**Kick-off: small guarded camera drone**

We are to build a 2-inch guarded quadcopter that pilots fly through video goggles to film close to people, indoors and out. The buyer is a drone brand that sells through dealers, takes 20,000 a year and reopens our price every year. It is a middle-priced product. Dealers also sell spares, so guard and propellers must be changeable with hand tools, without opening the electronics.

Targets:
- Fits a case pocket of 155 x 140 x 55 mm without its battery.
- At most 85 g without battery.
- Carries a 35 g, 7.4 V, 520 mAh pack, up to 15.4 x 14 mm in section, with an XT30 plug.
- Hovers on 42 W. Full thrust is at least three times the take-off weight.
- A sideways bump of 11 N on the guard, about ten times its weight, must not bring a blade into contact.
- Survives 5 N on one motor in a crooked landing, a 30 N thumb on top, and 30 N at the battery plug, in and out.
- Camera angle can be set from level to 30 degrees up. At most a fifth of the rotor vibration in hover may reach the camera.
- The data ports of the flight electronics and of the video unit can be reached from outside with an ordinary USB-C cable.
- 0 to 40 °C, damp air, no rain. It takes off from floors and tables.

The buyer names the video set: a camera 14 mm square with an M2 thread in each side, and a 30 x 30 x 6 mm board, 5 W, with M2 holes on a 25.5 mm square.

The maker is a plastics moulder with an electronics line. It can't cut carbon fibre, and it can't mould polycarbonate thinner than 1 mm.

## Design

**What four small rotors must lift**

At the limits, 85 g plus a 35 g pack weighs 1.18 N. Three times that is 3.5 N, or 0.88 N a rotor. I choose a bought outrunner with an 11 x 3 mm stator and 14,000 rpm per volt, which gives 60 / (2π x 14,000) = 0.68 mN m per ampere. I estimate that a three-blade 2-inch propeller needs 1.6 mN m at 20,000 rpm in hover, and lifts 0.9 N at 36,000 rpm. Torque grows with the square of speed, so full thrust takes 1.6 x 1.8² = 5.2 mN m. The motor gives 2.7 steadily at 4 A and 5.4 at 8 A. Hover is comfortable, but full thrust has little to spare and is for seconds only. The drive is direct, and two 1.5 x 4 x 2 mm ball bearings carry each rotor; the one next to the bell takes the thrust.

The flight processor limits the duty to 80 %. Four motors then draw 4 x 8 x 0.8 = 26 A, and the electronics bring it to about 27 A, under the XT30's 30 A peak.

**The boards set the motor spacing**

Propellers above the arms would blow on them and would crowd the pack and the camera. I hang the motors under one flat plate, with the propellers below them. The wake leaves freely and the top stays clear. The price is that the hubs run 7 mm above the floor, which suits floors and tables but not grass.

The electronics then sit in a tub between the four discs. From the craft's centre toward a motor I need 15 mm for half the video board, 0.4 mm of air, a 1 mm wall, 1.7 mm to the blade and 25.4 mm of blade. That makes about 43.5 mm, so the motors stand on an 87 mm diagonal. This only works with the boards turned 45 degrees, flats toward the rotors. Set square to the craft, the video board's rounded corners would reach 20.3 mm out, while the discs begin at 18.1 mm.

The flight board uses the same four screws, above the video board. Silicone grommets fill the 15.6 mm between tub and plate, so both boards float.

**The plate**

A moulded frame would be cheap at this volume, but nylon goes soft in damp air and four motor faces must stay in one plane. Carbon laminate is the usual answer, and the shop can't cut it. I take 2 mm phenolic laminate, drilled, countersunk and routed in one set-up. Each arm is 4.2 mm wide, with a 2.9 mm brace that closes a triangle with the spine. With 5 N at a motor and 24.7 mm of arm, the root sees 5 x 24.7 / (4.2 x 2² / 6) = 44 MPa even without the brace. The laminate bears about 100. It is still several times softer than carbon and will break sooner in a hard crash.

**Keeping the blades off people**

Four separate rings would each need their own mounts and would bend alone. One moulding with four linked octagons shares a bump and comes off with four screws. Its inner flats stand 27.2 mm from the motor axes, 1.8 mm from the blade tips. The section is a funnel, 1.5 to 2 mm thick, that opens upward to lead the air in. I estimate that 11 N moves it 0.6 mm in damp PA6-GF30. Unfilled nylon is about five times softer when damp, so the same ring would move some 3 mm and touch.

The propellers can't be polycarbonate, since the blades are 0.7 to 0.9 mm thick outboard, so they are PA6. Screws would add weight at the hub, so a 1.44 mm bore is pressed on the 1.5 mm shaft, and thrust pushes it against the bell. That is 4 % strain in the nylon, chosen so that it still grips when damp and warm. Dry nylon yields at about that strain, so creep and splitting of the hub have to be tested before release.

**A still picture**

The rotors shake at 20,000 / 60 = 333 Hz in hover. A camera bolted to the plate would get all of it. I float the camera and its cradle, about 10 g, on four hollow silicone balls. At 1 N/mm each they put the pod at √(4000 / 0.010) / 2π = 100 Hz, and 1 / (3.33² - 1) = a tenth of the shake gets through. Ears on the cradle stand 1 mm from two posts of the canopy and catch the pod in a crash.

Two M2 screws on the tilt axis clamp cradle, bezel and camera together. Shoulders on the cradle end the tilt at level and at 30 degrees.

**Pack, plugs and leads**

A strap alone is slow to use and lets the pack slide. Two TPU loops, 29 mm apart, take the pack from behind, and a ramp under each roof presses on it. Their barbed feet snap through slots in the plate.

The XT30 is glued under the tail. Pulling it loads about 70 mm² of glue with 30 N, or 0.4 MPa. Pushing loads the same glue, and two ribs of the tub, 0.05 mm behind its body, back it up.

The motor leads are soldered to the flight board, because no plug this small bears 8 A. The camera's lead runs under the plate, through a notch in the tub's nose, to the underside of the video board. A six-wire harness with a spare loop joins the two boards. The flight electronics get an upright USB-C socket in the canopy's back, with room for the largest plug body that the standard allows.

**Moulding and putting together**

At 20,000 a year every plastic piece earns its own mould. Tub, canopy, cradle and bezel are PA6, mostly around 1 mm thick and with 0.6 degrees of draft. The tub needs two slides, for the antenna's bore and for a peephole to the video board's status light.

Nearly everything is built and wired on the plate, where both ends of each lead can be reached. Loops, dampers, camera pod and canopy go on first, then the motors, the flight board and the video board. The tub closes it with seven countersunk M2 screws from above. The propellers are pressed on from below, with a pin through the plate behind each shaft so that the bearings take none of the push. The guard comes last.

**Check against the brief**

- Size: met, 138 x 125 x 47 mm at the worst camera tilt, in a pocket of 155 x 140 x 55 mm.
- Mass: met, 75 g of the 85 allowed: motors 13, camera and video board 12, everything else 50.
- Pack: the loops open 15.4 x 14 mm with cut corners; fit and grip are to be tested.
- Thrust: 4 x 0.9 N against 1.08 N at take-off is 3.3 times; to be tested, as the lift is an estimate.
- Hover on 42 W: to be tested. The shafts take 4 x 0.0016 x 2094 = 13 W and the video 5 W, which leaves 24 W for losses.
- Sideways bump: to be tested; 1.2 mm should remain at the blades.
- 5 N on a motor: met in the plate, 44 MPa of about 100; the motor's small bearings are to be tested.
- 30 N thumb on the canopy: to be tested.
- 30 N at the battery plug: to be tested, both the glue, at 0.4 MPa when pulled, and the ribs.
- Tilt: met, 0 to 30 degrees.
- Vibration: a tenth by calculation; to be tested, as it rests on the dampers' stiffness.
- Data ports: met for the flight electronics, missed for the video unit. Its port faces a rotor, so I pack a right-angle adapter with each craft. The model has no fixed lead, which would have only the 3.1 mm between board and blade, so I ask the buyer before release: will the adapter do, or is such a lead worth a wider craft?
- Spares: met for the guard, which has four screws for a 1.5 mm key. To be tested for the propellers, whose tight fit loads the motor's shaft clip when they are pulled off.
- Floors and tables: met, the hubs clear them by 7 mm.
- Video set: met for the camera, 14 mm square in a 14.2 mm bezel, and for the board's outline and 25.5 mm pitch. The grommets need 3 mm holes in the board, and M2 holes may be narrower, so I ask the buyer for their diameter; if they are, the grommets must change. Cooling of the board's 5 W is to be tested.
- Damp air and 0 to 40 °C: to be tested, above all at the propeller hubs.
- Price: not costed.

Weak spots remain. The camera stands 6 mm ahead of the guard and the antenna 6.5 mm behind it, so a flat wall meets them first. The 11 N bump has to be worked out for the pod and the antenna too, or the guard made longer at both ends. The guard is open above and below, so it doesn't stop fingers there. Close to people that means cuts, so a yellow label on each flank of the canopy, where the pack doesn't hide it, warns to keep fingers, faces and hair away from the rotors, and to disarm before reaching in. At 11 x 12 mm it has room for letters 1.2 mm high, which are read in the hand and not from afar, so the manual has to give the same warning. Grilles of perhaps 10 g would use up the mass limit and leave a thrust of 3.6 / 1.18 = 3.05 times the weight before they take any lift, so the model has open rings. The danger of cuts is not settled by that: the buyer has to say whether grilles are wanted, with a higher mass limit and stronger motors. Full throttle heats the flight board quickly and has to be measured. The tub, canopy and propeller moulds have steep shut-offs that will wear.

design.py (build123d, millimetres) builds the pieces and their assembly, and ends with product, the parts list, where each made piece names the folder of its shop programs. Its other words: bodies: what moves as one, the first standing still; joins: how the copies of a body hold; joints: a tree, each at 0 in the pose drawn; holds_by: the pair that keeps a setting, or hand, or load; stops: copies that meet at the end of a range; cables: drawn only; order: each copy with the way it comes from, and how far; show: about six seconds of the product at work; carries: the load of its use; yearly: how many are made in a year; spec: the ratings, loads, sizes and flows of such a product; drives: what moves each axis; tools: tool points with their payload; balances: it walks, flies, swims or balances. Part 1 of 2:

FILE: design.py
"""2-inch guarded pusher quadcopter with a damped camera pod. The camera looks along -y; +x is the craft's left."""
from functools import cache
from math import cos, radians, sin, sqrt, tan

from build123d import *


# ---- Layout
MOTOR_DIAGONAL = 87
MOTOR_XY = MOTOR_DIAGONAL / 2 / sqrt(2)
PLATE_Z, PLATE_T = 21, 2
TOP = PLATE_Z + PLATE_T
DRAFT = 0.6  # degrees, on all mouldings
LEAD_IN, PLAY = 0.3, 0.2  # PLAY: between two mouldings, or a moulding and a bought part
# name: side in x, side in y, sense seen from above (1 is anticlockwise), angle of the first blade
ROTORS = {"front left": (1, -1, -1, 9), "rear left": (1, 1, 1, -18), "rear right": (-1, 1, -1, 74), "front right": (-1, -1, 1, 61)}
MOTORS = [(sx * MOTOR_XY, sy * MOTOR_XY) for sx, sy, _, _ in ROTORS.values()]
OUTWARD = [-45, 45, 135, 225]  # direction of each arm

# ---- Fasteners
M2, M2_CLEAR, SINK_D = 2, 2.2, 3.9
INSERT_D, INSERT_L = 3, 3
STACK_SCREW_L, PLATE_SCREW_L, GUARD_SCREW_L, PIVOT_SCREW_L = 20, 5, 4, 8
MOTOR_SCREW_D, MOTOR_SCREW_L, MOTOR_SCREW_CLEAR = 1.4, 3.5, 1.5
TAPPER_D, TAPPER_L, TAPPER_PILOT, TAPPER_CLEAR = 1.7, 6, 1.35, 1.9

# ---- Main plate
STACK_PITCH = 25.5  # the standard 25.5 x 25.5 M2 board pattern, turned by 45 degrees
STACK_R = STACK_PITCH / sqrt(2)
STACK = [(STACK_R, 0), (0, STACK_R), (-STACK_R, 0), (0, -STACK_R)]
WING_SCREW_X, TAIL_SCREW_Y = 27.3, 33
PLATE_SCREWS = [(WING_SCREW_X, 0), (-WING_SCREW_X, 0), (0, TAIL_SCREW_Y)]
TAIL_Y, SPINE_HALF, WING_X = 50.6, 7.8, 30
CANOPY_HALF = 12.4
SPINE = [(5.8, TAIL_Y), (SPINE_HALF, 48.2), (SPINE_HALF, 18.9), (13.3, 13.3), (13.3, -13.3), (10.4, -16.4), (10.4, -23.5), (CANOPY_HALF, -25.6), (CANOPY_HALF, -40),
         (20.8, -37), (16.7, -59.4), (10.2, -59.4), (10.2, -53.6), (13.8, -52.2), (14.7, -46), (12.4, -43.5)]
WING_EDGE = [(13, 11.3), (20, 5.9), (WING_X, 3.4)]
ARM_W, BRACE_W, BRACE_ANGLE, BRACE_L, PAD_R = 4.2, 2.9, 30, 27.6, 5.2
PLATE_CORNER_R = 1
MOTOR_PCD, SHAFT_RELIEF_D = 6.6, 2.2  # 11xx motor face: three M1.4 on a 6.6 circle
STRAP_X, STRAP_SLOT = 9, (17.4, 2.8)
CABLE_WINDOW_Y, CABLE_WINDOW = -30.6, (11.4, 6)
MOTOR_SCREWS = [(x + MOTOR_PCD / 2 * cos(radians(a + k)), y + MOTOR_PCD / 2 * sin(radians(a + k))) for (x, y), a in zip(MOTORS, OUTWARD) for k in (0, 120, 240)]

# ---- Guard
GUARD_Z, GUARD_TOP, GUARD_LIP_Z = 7.3, 12, 10.7
RING_OUTSIDE = [(GUARD_Z, 28.7), (8.4, 28.8), (GUARD_LIP_Z, 31.7), (GUARD_TOP, 31.7)]  # height, distance of the flats from the motor
RING_INSIDE = [(GUARD_Z, 27.2), (9, 27.3), (GUARD_TOP, 30.2)]
RING_CORNER_CENTRE = 22.7
WEB_R, WEB_HALF, WEB_T = 50.6, 5.6, 1.7
GUARD_ARM_HALF, GUARD_ROOT_HALF, GUARD_FLARE, GUARD_WALL = 3.4, 4.3, 5, 1.1
SIDE_ROOT, END_ROOT, END_SCREW_Y, END_ARM_HALF = 23, 24.6, 28.5, 3.6  # end arms
GUARD_SEAT = GUARD_TOP - GUARD_WALL
GUARD_PAD = 1.5  # under the screw heads
DECK_Z = 14  # underside of the housing's horns, nose and tail
SEAM = [(29.5, DECK_Z), (35.2, 11.6, 0.8), (35.8, 16.6)]  # where a side arm hooks round its horn
RAMP = [(31.3, TOP), (33.3, 19.5), SEAM[-1], (40, 13.5), (45, GUARD_TOP)]
SADDLE_Y, SADDLE_HALF, SADDLE_Z = 37.8, 2.55, 9.2  # room for the antenna's keel
GUARD_SCREWS = [(WING_SCREW_X, 0, DECK_Z), (-WING_SCREW_X, 0, DECK_Z), (0, END_SCREW_Y, GUARD_TOP), (0, -END_SCREW_Y, GUARD_TOP)]

# ---- Lower housing
WALL = 1
TUB_Z, TUB_X, TUB_Y, TUB_R = 3.5, 22.7, 24.3, 27  # TUB_R: the hollow round each propeller
FOOT_R, FOOT_HALF = 15.4, 4.1
BOSS_D, STACK_Z = 5, 5.4
NOSE_Y, TAIL_HALF = -34.5, 7
CHEEK = [(TAIL_HALF, -21), (11.9, -12.8), (9, -12.8)]
HORN_STEP_X, HORN_HALF = 28, 3.25
WINDOW_FROM, WINDOW_TO, WINDOW_Z = -1, 11, 14.4
WIRE_NOTCH_HALF, NOTCH_Z = 4, 18  # for the motor leads, under each arm
COAX_X, COAX_NOTCH_HALF = -3.4, 1.3  # for the camera's lead, in the nose
PEEP_Y, PEEP_Z, PEEP = -17.9, 8.2, (1.4, 1.2)  # the video board's status light shines through here
VENT_W, VENT_PITCH, VENT_LENGTHS = 1.4, 3, (11, 17, 22, 22, 22, 17, 11)
SERVICE_W, SERVICE_Z, SERVICE_ANGLE = 13, 10.5, 135  # opening for a right-angle USB-C plug in the video board
KEEL_HALF, KEEL_Y, GRIP_Y = 2.3, 38.6, 44.5
ANTENNA_Z, ANTENNA_D, ANTENNA_TIP = 11.7, 3.4, 69
STEM_BORE, STEM_RING = 3, 3.2  # the lead's U.FL plug passes the bore; two soft rings grip in it
XT30 = (10.2, 10, 5.2)  # XT30U-M body; its pins are 5 apart
XT30_PITCH, XT30_CUPS, XT30_Y = 5, 3.7, 52
XT30_Z, XT30_PLAY = PLATE_Z - XT30[2], 0.05
XT30_SHOULDER_X, XT30_SHOULDER_T = 3.8, 1.4  # two ribs behind its body take the push of the pack's plug

# ---- Canopy
CANOPY_REAR, CANOPY_FRONT = -23, -55.8
HOOD = [(-59, 36, 42.9), (-21, 39.7, 44)]  # y, height of the shoulder, height of the roof
ROOF_HALF, ROOF_R, SHOULDER_R = 7.6, 3, 1.5
SCOOP = [(-55, 42.6), (-30, 47.6)]  # y, height of its back
SCOOP_HALF, SCOOP_FLANK = 2.8, 1.1
BACK = [(CANOPY_REAR - 0.1, 28), (-28, 39), (-39, 47.4)]
BACK_CORNER = 9.7
CHEEK_TIP, CHEEK_NOTCH, CHEEK_Z, CHEEK_Y = (13.4, -58), (9.3, -53.6), 33, -39.4
CHANNEL_HALF, CHANNEL_Y, LEDGE_Z = 5, -30.8, 33
EXHAUST = [(CHANNEL_HALF, CHANNEL_Y + 0.5), (CHANNEL_HALF, -32.4), (3.1, -37)]
POST_X, POST_Y, POST_D = 9.6, -36.3, 3.6
USB_Y, USB_TOP, USB_MOUTH, USB_H = -27.4, 36, (8.9, 3.2), 7.4  # USB Type-C receptacle
USB_PLUG = (12.35, 6.5)  # the largest plug body that USB Type-C allows
USB_SCREW_X, USB_BOSS_D = 7.4, 3.4
PEG_Y, PEG_D, PEG_L = -24.1, 1.4, 1.6
LABEL, LABEL_T, LABEL_Y, LABEL_UP = (12, 11), 0.1, -32.8, 7.5  # the warning on each flank: height and length; LABEL_UP: from the plate to its middle

# ---- Camera pod
PIVOT_Y, PIVOT_Z, TILT, TILT_MAX = -50, 26.5, 25, 30
LENS_Z, LENS_D, GLASS_D = 13.6, 14, 10.8  # along the optical axis, from the pivot
PUPIL_Z, PUPIL_D = 11.4, 3.6
CAMERA_W, CAMERA_BACK, CAMERA_FACE = 14, -2.6, 3.7
BEZEL_HALF, BEZEL_BACK, BEZEL_FACE, BEZEL_PLAY = 8.1, -2.8, 4.7, 0.1
COLLAR_R, COLLAR_Z, PETAL_Z, PETAL_ROOT, PETAL_TIP, LUG_Z = 8.4, 9.7, 16.6, 5.8, 3.3, 13.2
BALL_D, BALL_H, DAMPER_NECK, DAMPER_SEAT, DAMPER_FLANGE, FLANGE_T = 6.4, 4.5, 4, 4.6, 5.6, 1
DAMPER_BORE, DAMPER_SHOULDER = 3, 0.8  # thin shoulders give 1 N/mm each, so that the pod floats at about 100 Hz
DAMPER_HOLLOW = 1.5 * DAMPER_BORE  # the neck stretches by half as it is stripped from its mandrel
DAMPERS = [(13.4, -56.4), (-13.4, -56.4), (3.7, -38.6), (-3.7, -38.6)]
CRADLE_Z, CRADLE_T = TOP + BALL_H, 1.2
CRADLE_X, CRADLE_BOSS_D, RAIL_X, STOP_X = 12, 4.4, 11, 6.6
POD_TRAVEL, EAR_X, EAR_W = 1, 10.3, 1.9  # ears before and behind the canopy's posts stop the pod in a crash
FORK_X, FORK_HALF, TONGUE_Y = POST_X - POST_D / 2 - POD_TRAVEL, POST_D / 2 + POD_TRAVEL, -35.4
RIDGE_Y, RIDGE_W, RIDGE_H = -46.2, 1.2, 1.4
CRADLE_EDGE = [(FORK_X - EAR_W, TONGUE_Y, 0.8), (FORK_X - EAR_W, POST_Y + FORK_HALF + EAR_W, 1.5), (EAR_X, POST_Y + FORK_HALF + EAR_W, 0.5), (EAR_X, POST_Y + FORK_HALF, 0.3),
               (FORK_X, POST_Y + FORK_HALF, 2), (FORK_X, POST_Y - FORK_HALF, 2), (EAR_X, POST_Y - FORK_HALF, 0.5), (RAIL_X, -44.5, 2),
               (RAIL_X, -53, 0.5), (16.5, -53, 3), (16.5, -60.1, 1), (10.2, -60.1, 1), (10.2, -55.5, 1), (8.5, -53.5, 1), (8.5, -43.5, 0.5)]

# ---- Battery loops
LOOP_Y = (-3.2, 25.8)
LOOP_HALF, LOOP_H, LOOP_BEVEL, LOOP_CROWN = 10.2, 16.9, 2.3, 1.1
LOOP_FOOT_L, LOOP_TOP_L = 9.4, 6.6
PACK_W, PACK_H, LOOP_FLOOR = 15.4, 14, 1.2
BUTTON_NECK, BUTTON_LIP, BUTTON_T = (8.6, 4), 0.5, 1.6  # a barb on each long side
BUTTON_LAND, BUTTON_TAPER = 0.4, 6  # the barb's crest; degrees on the foot's tip
GRIP_W, GRIP_H = 7, 1.4  # a ramp under the roof, which the pack pushes up
LUG_OUT, LUG_LOW, LUG_HIGH, LUG_L, LUG_WALL = 16.3, 3, 13.6, 4.2, 1.5

# ---- Motor 1103; heights count from its mounting face
MOTOR_BASE_T, TUBE_D, TUBE_H = 1.6, 5, 6.8
BEARING_D, BEARING_W, BEARING_Z, RACE_D = 4, 2, (0.8, 4.8), 2.7  # 681X-ZZ, 1.5 x 4 x 2
STATOR_D, STATOR_H, STATOR_Z, TEETH, TOOTH_W, COIL = 11, 3, 3, 9, 1, 0.55
BELL_D, BELL_BORE, BELL_Z, CAP_Z, SEAT_Z = 13, 12.2, 2.5, 7.5, 9
MAGNETS, MAGNET_T, MAGNET_H, MAGNET_ARC = 12, 0.45, 3.5, 24
SLEEVE, SLEEVE_R, SLEEVE_WALL = (4, 4.4, 1.6), 35.2, 0.2  # round the three leads, under the arm
SHAFT_D, SHAFT_END, GROOVE_D, CLIP_Z, CLIP_T, WASHER_T = 1.5, 13.6, 1.1, 0.3, 0.3, 0.2

# ---- Propeller 2020, three blades
PROP_D, HUB_D, HUB_H, BLADES = 50.8, 6, 5, 3
HUB_BORE = SHAFT_D - 0.06  # tight all round, also when the nylon is damp and warm; from a ground core pin
PROP_Z = PLATE_Z - SEAT_Z - HUB_H
# radius, leading and trailing edge in plan, pitch angle, thickness; the blade thickens into the hub
BLADE = [(1.3, 1.7, -1.7, 30, 2.3), (4.4, 2.5, -2.5, 33, 1.6), (7.5, 3.5, -3.7, 31, 1.1), (10.5, 4.1, -4.6, 27, 0.9), (13.5, 4.3, -4.5, 24.5, 0.8),
         (16.5, 4, -4.1, 22.5, 0.75), (19.5, 3.7, -3.8, 21, 0.72), (22.5, 3.4, -3.4, 19, 0.7), (25.5, 3.1, -3.1, 17.5, 0.68)]
AEROFOIL = [(0, 0), (0.015, 0.38), (0.06, 0.7), (0.14, 0.92), (0.26, 1), (0.42, 1), (0.62, 0.97), (0.82, 0.82), (1, 0)]  # share of the chord, share of the thickness
BLADE_Z, CAMBER, TRAILING_EDGE, TIP_HALF = 2.8, 0.04, 0.25, 2.3  # CAMBER: of the chord

# ---- Boards, all inside the housing and the canopy
BOARD_W, FLIGHT_W, BOARD_T, BOARD_HOLE = 30, 30.6, 1, 3
GROMMET_D, GROMMET_L, GROMMET_FLANGE = 4.4, 7.8, 2.9  # 8 long as sold, drawn squeezed; the short flange lies below
VIDEO_Z, FLIGHT_Z = STACK_Z + GROMMET_FLANGE, STACK_Z + GROMMET_L + GROMMET_FLANGE
FLIGHT_GAP = 0.45  # from the flight board's edge to the housing, so that only the grommets touch it
PHASE_HOLE_R, PHASE_PITCH = 14.4, 2.9  # plated holes for the motor leads, at the middle of each edge
VIDEO_PLUG_Y, VIDEO_PLUG_H = -2, 3
# the video board's two coaxial sockets lie in bays of its lower shield
CAMERA_SOCKET_AT, CAMERA_SOCKET, CAMERA_PLUG, CAMERA_BAY = (-6.5, -6.5), (2.4, 6.4), (3.6, 7.6), (-BOARD_W / 2, -3.5, -10.8, -2)
UFL_AT, UFL_D, UFL_PLUG_D, UFL_TAIL, UFL_BAY = (11.2, 2), 2, 2.6, 3.2, (8.6, BOARD_W / 2, -10.8, 4.5)  # U.FL
COAX_SOCKET_H, COAX_PLUG_GAP, COAX_PLUG_H = 1.2, 0.5, 1.4
# wire holes of the flight board, in its own coordinates
BATTERY_PADS = [(13.1, 8.2), (8.2, 13.1)]
RECEIVER_PADS = [(-t, -r) for r in (13.7, 12.1) for t in (8.8, 7.2)]
USB_PADS = [(b, a) for a, b in RECEIVER_PADS]
VIDEO_PADS = [(t, -r) for t in (7.2, 8.8) for r in (13.7, 12.1, 10.5)]
USB_BOARD_Z = USB_TOP - USB_H - BOARD_T
USB_BOARD = [(5.6, 3), (6.4, 2.2), (9.6, 2.2), (9.6, -2.2), (6.6, -2.9), (3.7, -2.9), (3.7, -6.3)]
LEAD_SOCKET, LEAD_PLUG, LEAD_PITCH = (6, 2.9, 4.25), (5, 1.9, 5), 1  # JST SH, four poles, top entry
LEAD_Y, LEAD_DEPTH = -4.4, 3.3  # on the USB board
CAPACITOR_D, CAPACITOR_L, CAPACITOR_Y = 5, 8, 22.2
CAPACITOR_Z = DECK_Z + WALL + CAPACITOR_D / 2
RECEIVER_W, RECEIVER_Y = 10, -25.4  # under the plate, with its antenna below the cable window

UP = (Align.CENTER, Align.CENTER, Align.MIN)
DOWN = (Align.CENTER, Align.CENTER, Align.MAX)


def lean(height):
    """How far a drafted wall moves over that height."""
    return height * tan(radians(DRAFT))


def both_sides(half):
    """A closed outline from its half on +x."""
    return [*half, *((-p[0], *p[1:]) for p in reversed(half))]


def outline(corners):
    """A flat face through corners (x, y) or (x, y, radius)."""
    anticlockwise = sum(a[0] * b[1] - a[1] * b[0] for a, b in zip(corners, [*corners[1:], corners[0]])) > 0
    with BuildSketch() as face:
        Polygon(*(p[:2] for p in corners[::1 if anticlockwise else -1]), align=None)
        for x, y, *radius in corners:
            if radius:
                fillet(face.vertices().sort_by_distance((x, y, 0))[0], radius[0])
    return face.sketch


def drafted(face, z0, z1, draft=DRAFT):
    """The face at height z0, narrowing toward z1."""
    with BuildPart() as prism:
        with BuildSketch(Plane.XY.offset(z0)):
            add(face)
        extrude(amount=z1 - z0, taper=draft)
    return prism.part


def oblong(x0, x1, y0, y1, *radius):
    return outline([(x0, y0, *radius), (x1, y0, *radius), (x1, y1, *radius), (x0, y1, *radius)])


# ---------------------------------------------------------------- main plate
@cache
def make_plate():
    with BuildPart() as plate:
        with BuildSketch() as plan:
            Polygon(*both_sides(SPINE), align=None)
            with BuildLine():
                edge = ThreePointArc(*WING_EDGE)
                back = mirror(edge, Plane.XZ)
                Line(edge @ 1, back @ 1)
                Polyline(edge @ 0, (0, WING_EDGE[0][1]), (0, -WING_EDGE[0][1]), back @ 0)
            mirror(make_face(), Plane.YZ)
            for angle in (45, -45):
                Rectangle(MOTOR_DIAGONAL, ARM_W, rotation=angle)
            for (x, y), angle in zip(MOTORS, OUTWARD):
                slope, length = (-BRACE_ANGLE, BRACE_L) if y > 0 else (BRACE_ANGLE, BRACE_L - 5)
                with Locations(Location((x, y), slope if x > 0 else 180 - slope)):
                    Rectangle(length, BRACE_W, align=(Align.MAX, Align.CENTER))
                with Locations((x, y)):
                    RegularPolygon(PAD_R, 6, rotation=angle)
            fillet([v for v in plan.vertices() if abs(abs(v.X) - CANOPY_HALF) < 0.1 and -42 < v.Y < -35], 2 * PLATE_CORNER_R)
            fillet(sharp_corners(plan.sketch_local), PLATE_CORNER_R)
            with Locations((STRAP_X, 0), (-STRAP_X, 0)):
                SlotOverall(*STRAP_SLOT, rotation=90, mode=Mode.SUBTRACT)
            with Locations(*((0, y) for y in LOOP_Y)):
                SlotOverall(*BUTTON_NECK, mode=Mode.SUBTRACT)
            with Locations((0, CABLE_WINDOW_Y)):
                RectangleRounded(*CABLE_WINDOW, 1.5, mode=Mode.SUBTRACT)
        extrude(amount=PLATE_T)
        with Locations(Plane.XY.offset(PLATE_T)):
            for diameter, places in PLATE_HOLES.items():
                with Locations(*places):
                    Hole(diameter / 2)
            with Locations(*STACK, *PLATE_SCREWS):
                CounterSinkHole(M2_CLEAR / 2, SINK_D / 2, counter_sink_angle=90)
    return plate.part


PLATE_HOLES = {MOTOR_SCREW_CLEAR: MOTOR_SCREWS, TAPPER_CLEAR: [(side * x, y) for x, y in ((POST_X, POST_Y), (USB_SCREW_X, PEG_Y)) for side in (1, -1)],
               SHAFT_RELIEF_D: MOTORS, DAMPER_NECK: DAMPERS}


def sharp_corners(sketch):
    """The vertices at which two edges meet at an angle."""
    found = []
    for vertex in sketch.vertices():
        at = Vector(vertex)
        ways = [e % t for e in sketch.edges() for t in (0, 1) if (e @ t - at).length < 1e-4]
        if ways[0].cross(ways[1]).length > 0.05:
            found.append(vertex)
    return found


# ---------------------------------------------------------------- guard
def lobes(flat):
    """Four octagons round the motors, open toward the middle; flat: from a motor's axis to its flats."""
    near, radius = flat * tan(radians(22.5)), flat - RING_CORNER_CENTRE
    quarter = [(flat * sqrt(2), 0), *((MOTOR_XY + x, MOTOR_XY + y, radius) for x, y in ((flat, -near), (flat, near), (near, flat), (-near, flat)))]
    return outline([(x * c - y * s, x * s + y * c, *r) for c, s in ((1, 0), (0, 1), (-1, 0), (0, -1)) for x, y, *r in quarter])


def funnel(rows):
    with BuildPart() as solid:
        for z, flat in rows:
            with BuildSketch(Plane.XY.offset(z)):
                add(lobes(flat))
        loft(ruled=True)
    return solid.part


def guard_arm(root, width=GUARD_ARM_HALF):
    """An arm along +x, from its root to under the web, still solid and as high as the plate."""
    half = [(root, GUARD_ROOT_HALF, 0.5), (root + GUARD_FLARE, width, 8), (WEB_R, width)]
    return drafted(outline([*half, *((x, -y, *r) for x, y, *r in reversed(half))]), GUARD_Z, TOP)


def ramp_room(below=0):
    """All that lies over the ramp on +x."""
    with BuildPart() as room:
        with BuildSketch(Plane.XZ):
            with BuildLine():
                slope = Spline(*((x - below, z - below) for x, z in RAMP))
                Polyline(slope @ 1, (WEB_R + 1, GUARD_TOP - below), (WEB_R + 1, TOP + 1), (RAMP[0][0] - below, TOP + 1), slope @ 0)
            make_face()
        extrude(amount=WEB_HALF, both=True)
    return room.part


def side_rise():
    """What a side arm has over the ring: the pad for the screw and the foot of the ramp."""
    with BuildPart() as rise:
        add(guard_arm(SIDE_ROOT))
        with BuildSketch(Plane.XZ):
            add(outline([(SIDE_ROOT - 1, GUARD_SEAT - 1), (SIDE_ROOT - 1, DECK_Z), *SEAM[:2], (SEAM[2][0] + 0.12, SEAM[2][1] + 1), (RAMP[-1][0], SEAM[2][1]), (RAMP[-1][0], GUARD_LIP_Z), (40, GUARD_SEAT - 1)]))
        extrude(amount=WEB_HALF, both=True, mode=Mode.INTERSECT)
        add(ramp_room(), mode=Mode.SUBTRACT)
    return rise.part


def seam_notch():
    """The hook in a side arm, into which the horn's tip drops."""
    with BuildPart() as notch:
        with BuildSketch(Plane.XZ):
            add(outline([*SEAM, (SEAM[0][0], SEAM[2][1])]))
        extrude(amount=WEB_HALF, both=True)
    return notch.part


@cache
def guard_channels():
    """The hollows under the four arms."""
    half, floor = GUARD_ARM_HALF - GUARD_WALL, GUARD_Z - 1
    seat, end_seat, roof = DECK_Z - GUARD_PAD, GUARD_TOP - GUARD_PAD, GUARD_SEAT - 0.1
    side = [(SIDE_ROOT + 1, floor), (SIDE_ROOT + 1.2, seat), (29.5, seat), (34.6, roof), (36.6, roof), (37, 14), (41, roof + 0.5), (42, roof), (WEB_R + 1, roof), (WEB_R + 1, floor)]
    ends = [[(END_ROOT + 1, floor), (END_ROOT + 1.2, end_seat), (END_SCREW_Y + 2.5, end_seat), (END_SCREW_Y + 4, GUARD_SEAT), (end - 0.2, GUARD_SEAT), (end, floor)] for end in (SADDLE_Y - GUARD_WALL, WEB_R + 1)]
    channels = []
    for turn, section in zip((0, 180, 90, 270), (side, side, *ends)):
        with BuildPart() as channel:
            add(drafted(oblong(0, WEB_R + 2, -half, half), floor, TOP))
            with BuildSketch(Plane.XZ):
                add(outline(section))
            extrude(amount=WEB_HALF, both=True, mode=Mode.INTERSECT)
        channels.append(channel.part.rotate(Axis.Z, turn))
    return channels


def saddle_room():
    """The trough in the rear arm, in which the antenna's keel lies"""
    return drafted(oblong(-SADDLE_HALF, SADDLE_HALF, SADDLE_Y, WEB_R + 1), GUARD_TOP + 1, SADDLE_Z)


@cache
def make_guard():
    arms = [arm.rotate(Axis.Z, turn) for arm, first in ((guard_arm(SIDE_ROOT), 0), (guard_arm(END_ROOT, END_ARM_HALF), 90)) for turn in (first, first + 180)]
    with BuildPart() as air:
        add(funnel(RING_INSIDE))
        add(arms, mode=Mode.SUBTRACT)
    with BuildPart() as guard:
        add(funnel(RING_OUTSIDE))
        with BuildSketch(Plane.XY.offset(GUARD_TOP - WEB_T)):  # webs between the lobes
            with PolarLocations(0, 4):
                Polygon((WEB_R - WEB_HALF - 2, 0), (WEB_R - 1, -WEB_HALF - 2), (WEB_R, -WEB_HALF - 2), (WEB_R, WEB_HALF + 2), (WEB_R - 1, WEB_HALF + 2), align=None)
        extrude(amount=WEB_T)
        add(air.part, mode=Mode.SUBTRACT)
        with PolarLocations(0, 2):
            add(side_rise())
            add(seam_notch(), mode=Mode.SUBTRACT)
        add(guard_channels(), mode=Mode.SUBTRACT)
        add(drafted(oblong(-GUARD_ARM_HALF, GUARD_ARM_HALF, SADDLE_Y + 1, WEB_R - 0.2), GUARD_LIP_Z, SADDLE_Z - GUARD_WALL))  # saddle under the antenna
        add(saddle_room(), mode=Mode.SUBTRACT)
        for x, y, z in GUARD_SCREWS:
            with Locations((x, y, z)):
                Cylinder(M2_CLEAR / 2, 4, mode=Mode.SUBTRACT)
    return guard.part


# ---------------------------------------------------------------- lower housing
def prop_rooms(radius):
    """Cones that keep the housing clear of the four propellers."""
    with BuildPart() as rooms:
        with Locations(*((x, y, PLATE_Z + 1) for x, y in MOTORS)):
            Cone(radius + lean(PLATE_Z + 2), radius, PLATE_Z + 2, align=DOWN)
    return rooms.part


def tub(inset=0.0):
    """Tub, nose and tail as one solid; with an inset, the room in them."""
    with BuildPart() as body:
        add(drafted(oblong(inset - TUB_X, TUB_X - inset, inset - TUB_Y, TUB_Y - inset), PLATE_Z, TUB_Z + inset))
        if not inset:
            add(drafted(oblong(-HORN_STEP_X, HORN_STEP_X, -2 * WEB_HALF, 2 * WEB_HALF), PLATE_Z, DECK_Z))
        add(prop_rooms(TUB_R + inset), mode=Mode.SUBTRACT)
        add(drafted(oblong(inset - TAIL_HALF, TAIL_HALF - inset, NOSE_Y + inset, TAIL_Y - inset, 2 - inset), PLATE_Z, DECK_Z + inset))
    return body.part


def horn():
    """The tip of a wing: it starts the ramp and drops into the guard's hook."""
    with BuildPart() as tip:
        with BuildSketch(Plane.XZ):
            add(outline([(HORN_STEP_X - 1, PLATE_Z), (HORN_STEP_X - 1, DECK_Z), (SEAM[0][0] + 0.3, DECK_Z), (SEAM[1][0] - PLAY, SEAM[1][1] + 1.5 * PLAY, SEAM[1][2]),
                         (SEAM[2][0] + 0.77 - PLAY, TOP), (WING_X + PLAY + 0.1, TOP), (WING_X + PLAY + 0.05, PLATE_Z)]))
        extrude(amount=WEB_HALF, both=True)
        add(drafted(oblong(TUB_X, WEB_R, -HORN_HALF - 0.1, HORN_HALF + 0.1), TOP, GUARD_Z), mode=Mode.INTERSECT)
        add(ramp_room(), mode=Mode.SUBTRACT)
        with BuildPart(mode=Mode.SUBTRACT):  # cored from below
            add(drafted(oblong(WING_X, 34, -2.1, 2.1), GUARD_LIP_Z, PLATE_Z))
            with BuildSketch(Plane.XZ):
                Polygon((WING_X - 1, GUARD_Z), (WING_X - 1, 19.5), (31.6, 19.5), (35, 15), (35, GUARD_Z), align=None)
            extrude(amount=WEB_HALF, both=True, mode=Mode.INTERSECT)
    return tip.part


def housing_windows():
    """Notches under the four arms: air and the motor leads go in here."""
    with BuildPart() as windows:
        with BuildSketch(Plane((10, 10, 0), x_dir=(1, -1, 0), z_dir=(-1, -1, 0))):
            add(outline([(-WIRE_NOTCH_HALF - 0.2, PLATE_Z + 1), (-WIRE_NOTCH_HALF, NOTCH_Z, 0.8), (WINDOW_FROM - 0.2, NOTCH_Z, 0.8), (WINDOW_FROM, WINDOW_Z, 1),
                         (WINDOW_TO - 1, WINDOW_Z, 1), (WINDOW_TO, 18.5, 4), (WINDOW_TO + 2, PLATE_Z + 1)]))
        extrude(amount=-8)
        mirror(about=Plane.XZ)
        mirror(about=Plane.YZ)
    return windows.part


def flight_room():
    """A relief inside the tub's four hollow walls, from under the flight board up to the rim"""
    half = FLIGHT_W / 2 + FLIGHT_GAP + lean(PLATE_Z - FLIGHT_Z)
    return drafted(oblong(-half, half, -half, half, half - STACK_PITCH / 2), PLATE_Z, FLIGHT_Z - FLIGHT_GAP).rotate(Axis.Z, 45)


def service_opening():
    """A notch in the tub's lower edge. A rotor stands before it, so the craft is packed with a right-angle USB-C adapter, which leaves downward"""
    return drafted(oblong(BOARD_W / 2 - 1, BOARD_W / 2 + 4, -SERVICE_W / 2, SERVICE_W / 2), TUB_Z - 1, SERVICE_Z).rotate(Axis.Z, SERVICE_ANGLE)


def xt30_gate():
    """The notch in the tail's end wall."""
    return drafted(oblong(-XT30[0] / 2 - PLAY, XT30[0] / 2 + PLAY, TAIL_Y - 2 * WALL, TAIL_Y + 2), PLATE_Z, XT30_Z - XT30_PLAY)


def coax_notch():
    """The notch in the nose's end wall"""
    return drafted(oblong(COAX_X - COAX_NOTCH_HALF, COAX_X + COAX_NOTCH_HALF, NOSE_Y - 1, NOSE_Y + 2 * WALL), PLATE_Z + 1, NOTCH_Z, 3)


def peephole(length=4):
    """Through the tub's front left wall, along x."""
    with BuildPart() as hole:
        with BuildSketch(Plane.YZ.offset(4.9)):
            with Locations((PEEP_Y, PEEP_Z)):
                RectangleRounded(*PEEP, 0.3)
        extrude(amount=length)
    return hole.part


@cache
def make_housing():
    floor, seat, shoulder = DECK_Z + WALL, XT30_Z - XT30_PLAY, XT30_Y - XT30[1] - XT30_PLAY
    with BuildPart() as housing:
        add(tub())
        for side in (1, -1):
            add(drafted(outline([(side * x, y) for x, y in CHEEK] + [(side * 5, CHEEK[0][1] + 3)]), PLATE_Z, DECK_Z))
        with PolarLocations(0, 2):
            add(horn())
            add(drafted(oblong(FOOT_R, TUB_X - 0.3, -FOOT_HALF, FOOT_HALF, 0.6), TUB_Z + 0.5, 0, 4))
            add(drafted(oblong(-FOOT_HALF, FOOT_HALF, FOOT_R, TUB_Y - 0.3, 0.6), TUB_Z + 0.5, 0, 4))
            with Locations((0, END_SCREW_Y, GUARD_TOP)):
                Cone(BOSS_D / 2, BOSS_D / 2 + 0.1, floor - GUARD_TOP, align=UP)
        with BuildPart():  # keel that grips the antenna
            with BuildSketch(Plane.XZ.offset(-TAIL_Y + 0.3)):
                add(outline(both_sides([(KEEL_HALF + 0.05, floor), (KEEL_HALF, ANTENNA_Z - KEEL_HALF, 2.1)])))
            extrude(amount=TAIL_Y - KEEL_Y)
            with BuildSketch(Plane.YZ):
                Polygon((KEEL_Y - 0.3, floor), (KEEL_Y + 2.5, GUARD_Z + 1), (TAIL_Y - 0.4, GUARD_Z + 1), (TAIL_Y - 0.3, floor), align=None)
            extrude(amount=TAIL_HALF, both=True, mode=Mode.INTERSECT)
        add(tub(WALL), mode=Mode.SUBTRACT)
        add(housing_windows(), mode=Mode.SUBTRACT)
        add([flight_room(), service_opening(), coax_notch(), peephole()], mode=Mode.SUBTRACT)
        with Locations(*((x, y, TUB_Z + WALL) for x, y in STACK)):  # bosses, ribs
            Cylinder(BOSS_D / 2, STACK_Z - TUB_Z - WALL, align=UP)
        with Locations((0, TAIL_SCREW_Y, floor)):
            Cone(BOSS_D / 2 + lean(PLATE_Z - floor), BOSS_D / 2, PLATE_Z - floor, align=UP)
        with Locations((0, TAIL_Y - 3.5, floor)):
            Box(2 * TAIL_HALF - WALL, 5.2, seat - floor, align=UP)
        for side in (1, -1):
            add(drafted(oblong(side * XT30_SHOULDER_X, side * (TAIL_HALF - WALL / 2), shoulder - XT30_SHOULDER_T, shoulder), floor, PLATE_Z))
            add(drafted(oblong(side * 1.95, side * 2.7, TUB_Y + 0.3, END_SCREW_Y - INSERT_D / 2 - 0.4), floor, floor + 0.8))  # chocks for the capacitor
        add(xt30_gate(), mode=Mode.SUBTRACT)
        with BuildPart(mode=Mode.SUBTRACT):  # way of the antenna's lead
            with BuildSketch(Plane.XZ.offset(-TAIL_Y)):
                add(outline(both_sides([(STEM_BORE / 2 + 0.16, seat + 1), (STEM_BORE / 2 + 0.1, ANTENNA_Z - STEM_BORE / 2 - 0.1, 1.4)])))
            extrude(amount=TAIL_Y - KEEL_Y)
            with BuildSketch(Plane.YZ):
                Polygon((KEEL_Y + 0.3, seat + 1), (KEEL_Y + 2.9, GUARD_Z + 2), (GRIP_Y - 0.1, GUARD_Z + 2), (GRIP_Y, seat + 1), align=None)
            extrude(amount=TAIL_HALF, both=True, mode=Mode.INTERSECT)
        with Locations(Plane.XZ.offset(-TAIL_Y)):
            with Locations((0, ANTENNA_Z)):
                Cylinder(STEM_BORE / 2, TAIL_Y - GRIP_Y + 0.2, align=UP, mode=Mode.SUBTRACT)
        with PolarLocations(0, 2):
            add(drafted(oblong(-2.6, 2.6, 20.9, TUB_Y - 1.6, 0.5), TUB_Z + WALL, WALL + 0.2, 2), mode=Mode.SUBTRACT)
            add(drafted(oblong(TUB_X, 24.6, -2.8, 2.8, 0.5), PLATE_Z, floor), mode=Mode.SUBTRACT)
        with BuildSketch(Plane.XY.offset(TUB_Z)):
            for k, length in enumerate(VENT_LENGTHS):
                with Locations(((k - len(VENT_LENGTHS) // 2) * VENT_PITCH, 0)):
                    SlotOverall(length, VENT_W, rotation=90)
        extrude(amount=WALL, mode=Mode.SUBTRACT)
        for x, y, z, depth in (*((x, y, STACK_Z, INSERT_L + 1) for x, y in STACK), (0, TAIL_SCREW_Y, PLATE_Z, INSERT_L + 2),
                               *((x, y, PLATE_Z if x else floor, PLATE_Z - z if x else floor - z) for x, y, z in GUARD_SCREWS)):
            with Locations((x, y, z)):
                Cylinder(INSERT_D / 2, depth, align=DOWN, mode=Mode.SUBTRACT)
    return housing.part


# ---------------------------------------------------------------- canopy
def canopy_channel(inset=0.0):
    """The recess in the canopy's back, in which the USB socket stands."""
    with BuildPart() as channel:
        for half, floor in ((CHANNEL_HALF + 0.15, LEDGE_Z), (USB_PLUG[0] / 2 + 1.5 * PLAY, USB_TOP)):  # wider over the socket, so that any plug seats
            add(drafted(oblong(-half - inset, half + inset, CHANNEL_Y - 0.15, CANOPY_REAR + 5), 48, floor - inset))
    return channel.part


def hood(inset=0.0):
    """The canopy as a solid that runs on past its front; with an inset, the room in it."""
    low = TOP - inset
    with BuildPart() as body:
        for y, shoulder, roof in HOOD:
            with BuildSketch(Plane.XZ.offset(-y)):
                add(outline(both_sides([(CANOPY_HALF - inset + lean(inset), low), (CANOPY_HALF - inset - lean(shoulder - TOP), shoulder - 0.35 * inset, SHOULDER_R - inset), (ROOF_HALF - inset / 2, roof - inset, ROOF_R - inset)])))
        loft(ruled=True)
        for y, back in SCOOP:
            with BuildSketch(Plane.XZ.offset(-y)):
                drop = back - 40.5 if y == SCOOP[0][0] else back - 43.2
                add(outline(both_sides([(SCOOP_HALF - 0.4 * inset + drop * SCOOP_FLANK, back - drop - inset), (SCOOP_HALF - 0.4 * inset, back - inset, 1.4 - inset)])))
        loft(ruled=True)
        with BuildSketch(Plane.YZ):
            with BuildLine():
                curve = ThreePointArc(*((y - inset * cos(radians(a)), z - inset * sin(radians(a))) for (y, z), a in zip(BACK, (0, 38, 62))))
                Polyline(curve @ 1, (HOOD[0][0], BACK[-1][1]), (HOOD[0][0], low - 1), (CANOPY_REAR - inset, low - 1), curve @ 0)
            make_face()
        extrude(amount=2 * CANOPY_HALF, both=True, mode=Mode.INTERSECT)
        corner = BACK_CORNER - inset * sqrt(2)
        add(drafted(outline(both_sides([(corner - 1, CANOPY_REAR + 1), (corner + 6, CANOPY_REAR - 6), (corner + 6, HOOD[0][0] - 1)])), low - 1, 50), mode=Mode.INTERSECT)
        add(canopy_channel(inset), mode=Mode.SUBTRACT)
    return body.part


def canopy_front():
    """All that lies behind the canopy's front edge."""
    return drafted(outline(both_sides([(ROOF_HALF + 0.7, CANOPY_FRONT), CHEEK_NOTCH, CHEEK_TIP, (CHEEK_TIP[0], 0)])), TOP - 2, 50)


def cheek_opening(rise=0.0):
    """The opening under both cheeks."""
    with BuildPart() as opening:
        with BuildSketch(Plane.YZ):
            add(outline([(CHEEK_Y + 0.5, TOP - 2), (CHEEK_Y, CHEEK_Z + rise, 0.5), (HOOD[0][0], CHEEK_Z - 0.5 + rise), (HOOD[0][0], TOP - 2)]))
        extrude(amount=CANOPY_HALF + 2, both=True)
    return opening.part


@cache
def make_canopy():
    board_top = USB_BOARD_Z + BOARD_T
    with BuildPart() as fittings:  # posts
        with BuildPart():
            add(drafted(outline([(POST_X - POST_D / 2 - 0.2, POST_Y - POST_D / 2 - 0.2, 1.9), (CANOPY_HALF + 1, POST_Y - POST_D / 2 - 0.2),
                                 (CANOPY_HALF + 1, POST_Y + POST_D / 2 + 0.2), (POST_X - POST_D / 2 - 0.2, POST_Y + POST_D / 2 + 0.2, 1.9)]), 45, TOP))
            with Locations((USB_SCREW_X, USB_Y, board_top)):
                Cone(USB_BOSS_D / 2, USB_BOSS_D / 2 + lean(18), 18, align=UP)
            with Locations((USB_SCREW_X, PEG_Y, TOP)):
                Cone(PEG_D / 2, PEG_D / 2 + lean(14), 14, align=UP)
            add(drafted(oblong(USB_SCREW_X - 0.55, USB_SCREW_X + 0.55, USB_Y, PEG_Y), 42, board_top))
        mirror(about=Plane.YZ)
    with BuildPart() as room:
        add(hood(WALL))
        add(fittings.part, mode=Mode.SUBTRACT)
    with BuildPart() as canopy:
        add(hood())
        add(room.part, mode=Mode.SUBTRACT)
        add(canopy_front(), mode=Mode.INTERSECT)
        add(cheek_opening(), mode=Mode.SUBTRACT)
        with BuildSketch(Plane.XY.offset(LEDGE_Z + 3)):
            add(outline(both_sides(EXHAUST)))
        extrude(amount=15, mode=Mode.SUBTRACT)
        with BuildSketch(Plane.XY.offset(LEDGE_Z)):
            with Locations((0, USB_Y)):
                SlotOverall(USB_MOUTH[0] + 2 * PLAY, USB_MOUTH[1] + 2 * PLAY)
        extrude(amount=-WALL, mode=Mode.SUBTRACT)
        for side in (1, -1):
            with Locations((side * USB_SCREW_X, PEG_Y, TOP)):
                Cone(PEG_D / 2 - 0.1, PEG_D / 2, PEG_L, align=DOWN)
            for x, y, z, depth in ((POST_X, POST_Y, TOP, 15), (USB_SCREW_X, USB_Y, board_top, TAPPER_L)):
                with Locations((side * x, y, z)):
                    Cone(TAPPER_PILOT / 2, TAPPER_PILOT / 2 - lean(depth), depth, align=UP, mode=Mode.SUBTRACT)
    return canopy.part


# ---------------------------------------------------------------- camera pod
def tilt_stop():
    """The shoulder behind the bezel in (y, z): its lower face ends the tilt at level, its upper face at TILT_MAX."""
    back, top = -BEZEL_BACK, CRADLE_Z + CRADLE_T - PIVOT_Z
    knee = -back * tan(radians(TILT_MAX / 2))
    corners = [(back, -CRADLE_BOSS_D / 2), (back, knee), (back + (top - knee) * tan(radians(TILT_MAX)), top), (7, top), (6, -CRADLE_BOSS_D / 2)]
    return [(PIVOT_Y + y, PIVOT_Z + z) for y, z in corners]


@cache
def make_cradle():
    top, low, half = CRADLE_Z + CRADLE_T, PIVOT_Z - CRADLE_BOSS_D / 2, CRADLE_BOSS_D / 2
    with BuildPart() as cradle:
        with BuildSketch(Plane.YZ.offset(BEZEL_HALF)):  # the cheek that the pivot screw clamps
            add(outline([(PIVOT_Y - half - 0.05, top), (PIVOT_Y - half, low, half - 0.1), (PIVOT_Y + half, low, half - 0.1), (PIVOT_Y + half + 0.05, top)]))
        extrude(amount=CRADLE_X - BEZEL_HALF)
        add(drafted(oblong(8.5, RAIL_X - 0.8, PIVOT_Y, -44), top, low))
        with BuildSketch(Plane.YZ.offset(STOP_X)):
            Polygon(*tilt_stop(), align=None)
        extrude(amount=2.4)
        with BuildSketch(Plane.YZ.offset(8.5)):  # the ridge across the rail
            add(outline([(RIDGE_Y + side * RIDGE_W / 2, z, *r) for side, z, *r in ((-1.05, top), (1.05, top), (1, top + RIDGE_H, 0.5), (-1, top + RIDGE_H, 0.5))]))
        extrude(amount=RAIL_X - 8.5)
        mirror(about=Plane.YZ)
        with BuildSketch(Plane.XY.offset(CRADLE_Z)):
            add(outline(both_sides(CRADLE_EDGE)))
            with Locations(*DAMPERS):
                Circle(DAMPER_NECK / 2, mode=Mode.SUBTRACT)
        extrude(amount=CRADLE_T)
        with Locations((0, PIVOT_Y, PIVOT_Z)):
            Cylinder(M2_CLEAR / 2, 2 * CRADLE_X, rotation=(0, 90, 0), mode=Mode.SUBTRACT)
    return cradle.part


@cache
def make_bezel():
    """Origin on the pivot, +z along the optical axis."""
    room, bore = CAMERA_W / 2 + BEZEL_PLAY, LENS_D / 2 + BEZEL_PLAY
    with BuildPart() as petals:
        with Locations((0, 0, BEZEL_FACE)):
            Cone(COLLAR_R, COLLAR_R - lean(PETAL_Z - BEZEL_FACE), PETAL_Z - BEZEL_FACE, align=UP)
        with BuildSketch(Plane.XZ):
            add(outline(both_sides([(BEZEL_HALF - 0.05, BEZEL_FACE), (BEZEL_HALF - 0.15, COLLAR_Z), (PETAL_ROOT + 0.4, COLLAR_Z), (PETAL_ROOT - 0.6, LENS_Z, 1), (PETAL_TIP, PETAL_Z, 0.6)])))
        extrude(amount=COLLAR_R + 1, both=True, mode=Mode.INTERSECT)
    with BuildPart() as lug:  # one of four corner lugs, on the diagonal
        with BuildSketch(Plane.XZ):
            add(outline([(bore + 0.3, BEZEL_FACE), (10.2, BEZEL_FACE), (10, COLLAR_Z, 0.5), (9.1, COLLAR_Z + 0.6), (8.9, LUG_Z, 0.5), (bore + 0.3, LUG_Z)]))
        extrude(amount=2, both=True)
        add(drafted(oblong(0, 12, -1.3, 1.3), BEZEL_FACE, PETAL_Z, 2), mode=Mode.INTERSECT)
    with BuildPart() as bezel:
        add(drafted(oblong(-BEZEL_HALF, BEZEL_HALF, -BEZEL_HALF, BEZEL_HALF, 1.8), BEZEL_FACE, BEZEL_BACK))
        add(petals.part)
        with PolarLocations(0, 4, 45):
            add(lug.part)
        Cylinder(CRADLE_BOSS_D / 2, 2 * BEZEL_HALF, rotation=(0, 90, 0))  # friction pads
        add(drafted(oblong(-room - 0.05, room + 0.05, -room - 0.05, room + 0.05, 0.9), BEZEL_BACK, CAMERA_FACE), mode=Mode.SUBTRACT)
        with PolarLocations(0, 2):  # ribs that bear on the camera under the pivot screws
            add(drafted(oblong(CAMERA_W / 2 - 0.03, room + 0.5, -CRADLE_BOSS_D / 2, CRADLE_BOSS_D / 2), CAMERA_FACE, BEZEL_BACK))
        with BuildSketch(Plane.XZ):
            Polygon((0, CAMERA_FACE), (bore - 0.05, CAMERA_FACE), (bore + lean(PETAL_Z), PETAL_Z), (0, PETAL_Z), align=None)
        revolve(axis=Axis.Z, mode=Mode.SUBTRACT)
        Cylinder(M2_CLEAR / 2, 2 * BEZEL_HALF, rotation=(0, 90, 0), mode=Mode.SUBTRACT)
    return bezel.part

@cache
def make_damper():
    """Hollow silicone ball, 25 Shore A; z = 0 is the plate's top face."""
    seat, neck, flange, bore, high = DAMPER_SEAT / 2, DAMPER_NECK / 2, DAMPER_FLANGE / 2, DAMPER_BORE / 2, BALL_H + CRADLE_T
    with BuildPart() as damper:
        with BuildSketch(Plane.XZ):
            with BuildLine():
                Polyline((bore, 0), (bore, -PLATE_T - FLANGE_T), (flange - 0.5, -PLATE_T - FLANGE_T), (flange, -PLATE_T - 0.5), (flange, -PLATE_T), (neck, -PLATE_T), (neck, 0), (seat, 0))
                ThreePointArc((seat, 0), (BALL_D / 2, BALL_H / 2), (seat, BALL_H))
                Polyline((seat, BALL_H), (neck, BALL_H), (neck, high), (flange, high), (flange, high + 0.6), (flange - 0.4, high + FLANGE_T), (bore, high + FLANGE_T), (bore, BALL_H))
                Polyline((bore, BALL_H), (DAMPER_HOLLOW / 2, BALL_H - DAMPER_SHOULDER), (DAMPER_HOLLOW / 2, DAMPER_SHOULDER), (bore, 0))
            make_face()
        revolve(axis=Axis.Z)
    return damper.part


# ---------------------------------------------------------------- battery loops
def cut_corners(half, z0, z1, low, high):
    return outline(both_sides([(half - low, z0), (half, z0 + low), (half, z1 - high), (half - high, z1)]))


@cache
def make_front_loop():
    """z = 0 is the plate's top face; the pack slides through along y."""
    end = LOOP_FOOT_L / 2
    with BuildPart() as loop:
        for y in (-end, 0, end):
            crown = LOOP_CROWN * abs(y) / end
            with BuildSketch(Plane.XZ.offset(y)):
                add(cut_corners(LOOP_HALF - crown, lean(abs(y)), LOOP_H - 0.8 * crown, LOOP_BEVEL - 0.4 * crown, LOOP_BEVEL - 0.4 * crown))
        loft(ruled=True)
        with BuildSketch(Plane.YZ):
            add(outline(both_sides([(end, -1), (end, 3), (LOOP_TOP_L / 2, LOOP_H + 0.5)])))
        extrude(amount=LOOP_HALF + 1, both=True, mode=Mode.INTERSECT)
        for y in (-end, 0, end):
            flare = 3 * lean(abs(y))
            with BuildSketch(Plane.XZ.offset(y)):
                add(cut_corners(PACK_W / 2 + flare, LOOP_FLOOR - flare, LOOP_FLOOR + PACK_H + flare, 1.5, 1.1))
        loft(ruled=True, mode=Mode.SUBTRACT)
        with BuildSketch(Plane.YZ):
            roof = LOOP_FLOOR + PACK_H
            add(outline([(-LOOP_TOP_L / 2 + 0.2, roof + 0.3), (0, roof - GRIP_H - 0.2, 1.5), (LOOP_TOP_L / 2 - 0.2, roof + 0.3)]))
        extrude(amount=GRIP_W / 2, both=True)
        with BuildSketch(Plane.XY.offset(0.2)):  # barbed foot, pressed through the plate
            SlotOverall(*BUTTON_NECK)
        extrude(amount=-PLATE_T - 0.2)
        extrude(loop.faces().sort_by(Axis.Z)[0], amount=BUTTON_T, taper=BUTTON_TAPER)
        with BuildSketch(Plane.YZ):
            crest, tip = BUTTON_NECK[1] / 2 + BUTTON_LIP, BUTTON_NECK[1] / 2 - BUTTON_T * tan(radians(BUTTON_TAPER))
            add(outline(both_sides([(crest, -PLATE_T), (crest, -PLATE_T - BUTTON_LAND), (tip, -PLATE_T - BUTTON_T)])))
        extrude(amount=(BUTTON_NECK[0] - BUTTON_NECK[1]) / 2, both=True)
    return loop.part


@cache
def make_rear_loop():
    """The front loop with a lug for the pack's balance plug."""
    with BuildPart() as loop:
        add(make_front_loop())
        with BuildPart():
            for y in (-LUG_L / 2, 0, LUG_L / 2):
                crown = 0.2 * abs(y)
                with BuildSketch(Plane.XZ.offset(y)):
                    add(outline([(1 - LOOP_HALF, LUG_LOW + crown), (1 - LUG_OUT + crown, LUG_LOW + crown), (crown - LUG_OUT, LUG_LOW + 1 + crown),
                                 (crown - LUG_OUT, LUG_HIGH - 1 - crown), (1 - LUG_OUT + crown, LUG_HIGH - crown), (1 - LOOP_HALF, LUG_HIGH - crown)]))
            loft(ruled=True)
            with BuildSketch(Plane.XZ):
                add(oblong(LUG_WALL - LUG_OUT, -LOOP_HALF - 0.8, LUG_LOW + LUG_WALL, LUG_HIGH - LUG_WALL, 0.4))
            extrude(amount=LUG_L, both=True, mode=Mode.SUBTRACT)
        with Locations((0, 0, CAPACITOR_Z - TOP)):  # a groove in the foot holds the capacitor down
            Cylinder(CAPACITOR_D / 2, LOOP_FOOT_L, rotation=(90, 0, 0), mode=Mode.SUBTRACT)
    return loop.part


# ---------------------------------------------------------------- propellers
def camber_point(row, sense, share, lift=0.0):
    """(y, z) of a blade's middle surface, at that share of the chord behind the leading edge."""
    _, lead, trail, pitch, _ = row
    y, chord = lead + share * (trail - lead), (lead - trail) / cos(radians(pitch))
    return sense * y, BLADE_Z + y * tan(radians(pitch)) + CAMBER * chord * (4 * share * (1 - share) - 2 / 3) + lift


def aerofoil(row, sense):
    """A section with a round nose and a thin tail, from the trailing edge over the back and round to it again."""
    slant = cos(radians(row[3]))
    halves = [(share, (full * (row[4] - share * TRAILING_EDGE) + share * TRAILING_EDGE) / 2 / slant) for share, full in AEROFOIL]
    return [camber_point(row, sense, share, half) for share, half in halves[:0:-1]] + [camber_point(row, sense, share, -half) for share, half in halves]


def propeller(sense):
    """sense 1 turns anticlockwise seen from above, and lifts toward +z."""
    with BuildPart() as blade:
        for row in BLADE:
            with BuildSketch(Plane.YZ.offset(row[0])):
                with BuildLine():
                    points = aerofoil(row, sense)
                    add(Edge.make_spline([Vector(p) for p in points], parameters=list(range(len(points)))))
                    Line(points[-1], points[0])
                make_face()
        loft()
        tip = PROP_D / 2 - 0.1
        with BuildSketch():
            add(outline([(0, 7), (tip - 3.5, 7), (tip, TIP_HALF, 2), (tip, -TIP_HALF, 2), (tip - 3.5, -7), (0, -7)]))
        extrude(amount=2 * HUB_H, both=True, mode=Mode.INTERSECT)
    with BuildPart() as prop:
        Cylinder(HUB_D / 2, HUB_H, align=UP, rotation=(0, 0, 60))
        with PolarLocations(0, BLADES):
            add(blade.part)
        Cylinder(HUB_BORE / 2, HUB_H, align=UP, mode=Mode.SUBTRACT)
        with Locations((0, 0, HUB_H)):
            Cone(HUB_BORE / 2, HUB_BORE / 2 + LEAD_IN, LEAD_IN, align=DOWN, mode=Mode.SUBTRACT)
    return prop.part


@cache
def make_propeller_ccw():
    return propeller(1)


@cache
def make_propeller_cw():
    return propeller(-1)


# ---------------------------------------------------------------- boards
def stack_board(width):
    with BuildPart() as board:
        with BuildSketch():
            RectangleRounded(width, width, (width - STACK_PITCH) / 2)
            with GridLocations(STACK_PITCH, STACK_PITCH, 2, 2):
                Circle(BOARD_HOLE / 2, mode=Mode.SUBTRACT)
        extrude(amount=BOARD_T)
    return board.part


@cache
def make_flight_board():
    return stack_board(FLIGHT_W)


@cache
def make_usb_board():
    """Origin under the middle of the socket"""
    with BuildPart() as board:
        with BuildSketch():
            add(outline(both_sides([(x, y, 0.5) for x, y in USB_BOARD])))
            with Locations((USB_SCREW_X, 0), (-USB_SCREW_X, 0)):
                Circle(TAPPER_CLEAR / 2, mode=Mode.SUBTRACT)
        extrude(amount=BOARD_T)
    return board.part


# ---------------------------------------------------------------- bought: motor
def ring(outer, inner, z, height):
    with BuildPart() as part:
        with BuildSketch(Plane.XY.offset(z)):
            Circle(outer / 2)
            Circle(inner / 2, mode=Mode.SUBTRACT)
        extrude(amount=height)
    return part.part


def make_motor_base():
    with BuildPart() as base:
        with BuildSketch():
            Circle(TUBE_D / 2 + 0.5)
            with PolarLocations(MOTOR_PCD / 4, 3):
                SlotCenterToCenter(MOTOR_PCD / 2, 2.7)
            with PolarLocations(MOTOR_PCD / 2, 3):
                Circle(MOTOR_SCREW_D / 2, mode=Mode.SUBTRACT)
        extrude(amount=MOTOR_BASE_T)
        Cylinder(TUBE_D / 2, TUBE_H, align=UP)
        Cylinder(BEARING_D / 2 - 0.3, TUBE_H, align=UP, mode=Mode.SUBTRACT)
        Cylinder(BEARING_D / 2, BEARING_Z[0] + BEARING_W, align=UP, mode=Mode.SUBTRACT)
        with Locations((0, 0, BEARING_Z[1])):
            Cylinder(BEARING_D / 2, BEARING_W, align=UP, mode=Mode.SUBTRACT)
    return base.part


@cache
def make_motor_stator():
    """Nine teeth of 0.2 mm silicon steel, epoxy coated."""
    with BuildPart() as stator:
        with BuildSketch(Plane.XY.offset(STATOR_Z)):
            Circle(STATOR_D / 2)
            Circle(STATOR_D / 2 - 0.55, mode=Mode.SUBTRACT)
            with PolarLocations(STATOR_D / 2, TEETH, 180 / TEETH):
                Rectangle(2, 0.7, mode=Mode.SUBTRACT)
            with PolarLocations((STATOR_D + TUBE_D) / 4, TEETH):
                Rectangle((STATOR_D - TUBE_D) / 2 - 0.4, TOOTH_W)
            Circle(TUBE_D / 2 + 0.5)
            Circle(TUBE_D / 2, mode=Mode.SUBTRACT)
        extrude(amount=STATOR_H)
    return stator.part


def make_motor_winding():
    """Nine coils and the turns that link them."""
    with BuildPart() as coil:
        with BuildSketch(Plane.YZ.offset(TUBE_D / 2 + 0.7)):
            with Locations((0, STATOR_Z + STATOR_H / 2)):
                RectangleRounded(TOOTH_W + 2 * COIL, STATOR_H + 2 * COIL, COIL + 0.2)
                Rectangle(TOOTH_W, STATOR_H, mode=Mode.SUBTRACT)
        extrude(amount=1.6)
    with BuildPart() as winding:
        with PolarLocations(0, TEETH):
            add(coil.part)
        add(ring(TUBE_D + 1.8, TUBE_D + 0.8, STATOR_Z + STATOR_H + 0.1, 0.3))
    return winding.part


def make_motor_bell():
    with BuildPart() as bell:
        with BuildSketch(Plane.XZ):
            Polygon((BELL_BORE / 2, BELL_Z), (BELL_D / 2, BELL_Z), (BELL_D / 2, CAP_Z), (BELL_D / 2 - 1.2, SEAT_Z - 0.4), (HUB_D / 2, SEAT_Z - 0.4), (HUB_D / 2 - 0.4, SEAT_Z), (SHAFT_D / 2, SEAT_Z),
                    (SHAFT_D / 2, TUBE_H), (RACE_D / 2 - 0.2, TUBE_H), (RACE_D / 2 - 0.2, TUBE_H + 0.3), (HUB_D / 2, CAP_Z + 0.2), (BELL_BORE / 2 - 0.6, CAP_Z + 0.2), (BELL_BORE / 2, CAP_Z - 0.5), align=None)
        revolve(axis=Axis.Z)
        with BuildSketch(Plane.XY.offset(TUBE_H)):
            with PolarLocations(4.7, 6):
                RectangleRounded(2.4, 3, 0.8)
        extrude(amount=SEAT_Z, mode=Mode.SUBTRACT)
    return bell.part


def make_motor_magnet():
    with BuildPart() as magnet:
        with BuildSketch(Plane.XZ):
            with Locations(((BELL_BORE - MAGNET_T) / 2, STATOR_Z + STATOR_H / 2)):
                Rectangle(MAGNET_T, MAGNET_H)
        revolve(axis=Axis.Z, revolution_arc=MAGNET_ARC)
    return magnet.part


def make_motor_shaft():
    with BuildPart() as shaft:
        with Locations((0, 0, -0.3)):
            Cylinder(SHAFT_D / 2, SHAFT_END + 0.3, align=UP)
        chamfer(shaft.edges().filter_by(GeomType.CIRCLE), 0.15)
        add(ring(SHAFT_D, GROOVE_D, CLIP_Z, CLIP_T), mode=Mode.SUBTRACT)
    return shaft.part


def make_motor_clip():
    with BuildPart() as clip:
        add(ring(2.8, GROOVE_D, CLIP_Z, CLIP_T))
        with Locations((1, 0, CLIP_Z)):
            Box(2, GROOVE_D - 0.2, CLIP_T, align=UP, mode=Mode.SUBTRACT)
    return clip.part


def make_lead_sleeve():
    """Along x; z = 0 lies against the arm."""
    long, wide, high = SLEEVE
    with BuildPart() as sleeve:
        with BuildSketch(Plane.YZ):
            with Locations((0, -high / 2)):
                RectangleRounded(wide, high, 0.6)
                RectangleRounded(wide - 2 * SLEEVE_WALL, high - 2 * SLEEVE_WALL, 0.6 - SLEEVE_WALL, mode=Mode.SUBTRACT)
        extrude(amount=long / 2, both=True)
    return sleeve.part


# ---------------------------------------------------------------- bought: electrics
def make_camera():
    with BuildPart() as camera:
        with BuildSketch(Plane.XY.offset(CAMERA_BACK)):
            RectangleRounded(CAMERA_W, CAMERA_W, 1)
        extrude(amount=CAMERA_FACE - CAMERA_BACK)
        Cylinder(LENS_D / 2 - 0.05, LENS_Z, align=UP)
        chamfer(camera.edges().group_by(Axis.Z)[-1], 0.4)
        with Locations((0, 0, LENS_Z)):
            Cylinder(GLASS_D / 2, 1, align=DOWN, mode=Mode.SUBTRACT)
        with Locations((0, 0, PUPIL_Z)):  # the black funnel behind the front glass
            Cone(PUPIL_D / 2 + 0.8, GLASS_D / 2 - 0.5, LENS_Z - 1 - PUPIL_Z, align=UP, mode=Mode.SUBTRACT)
            Cylinder(PUPIL_D / 2, 1, align=DOWN, mode=Mode.SUBTRACT)
        for side in (1, -1):
            with Locations((side * (CAMERA_W / 2 - 2), 0)):
                Cylinder(M2 / 2, 4, rotation=(0, 90, 0), mode=Mode.SUBTRACT)
    return camera.part


def make_lens(diameter, z, crown):
    """It lies in a seat 1 deep, whose rim is at z."""
    with BuildPart() as lens:
        with BuildSketch(Plane.XZ):
            with BuildLine():
                Polyline((0, z + crown), (0, z - 1), (diameter / 2, z - 1), (diameter / 2, z - 0.1))
                TangentArc((0, z + crown), (diameter / 2, z - 0.1), tangent=(1, 0))
            make_face()
        revolve(axis=Axis.Z)
    return lens.part
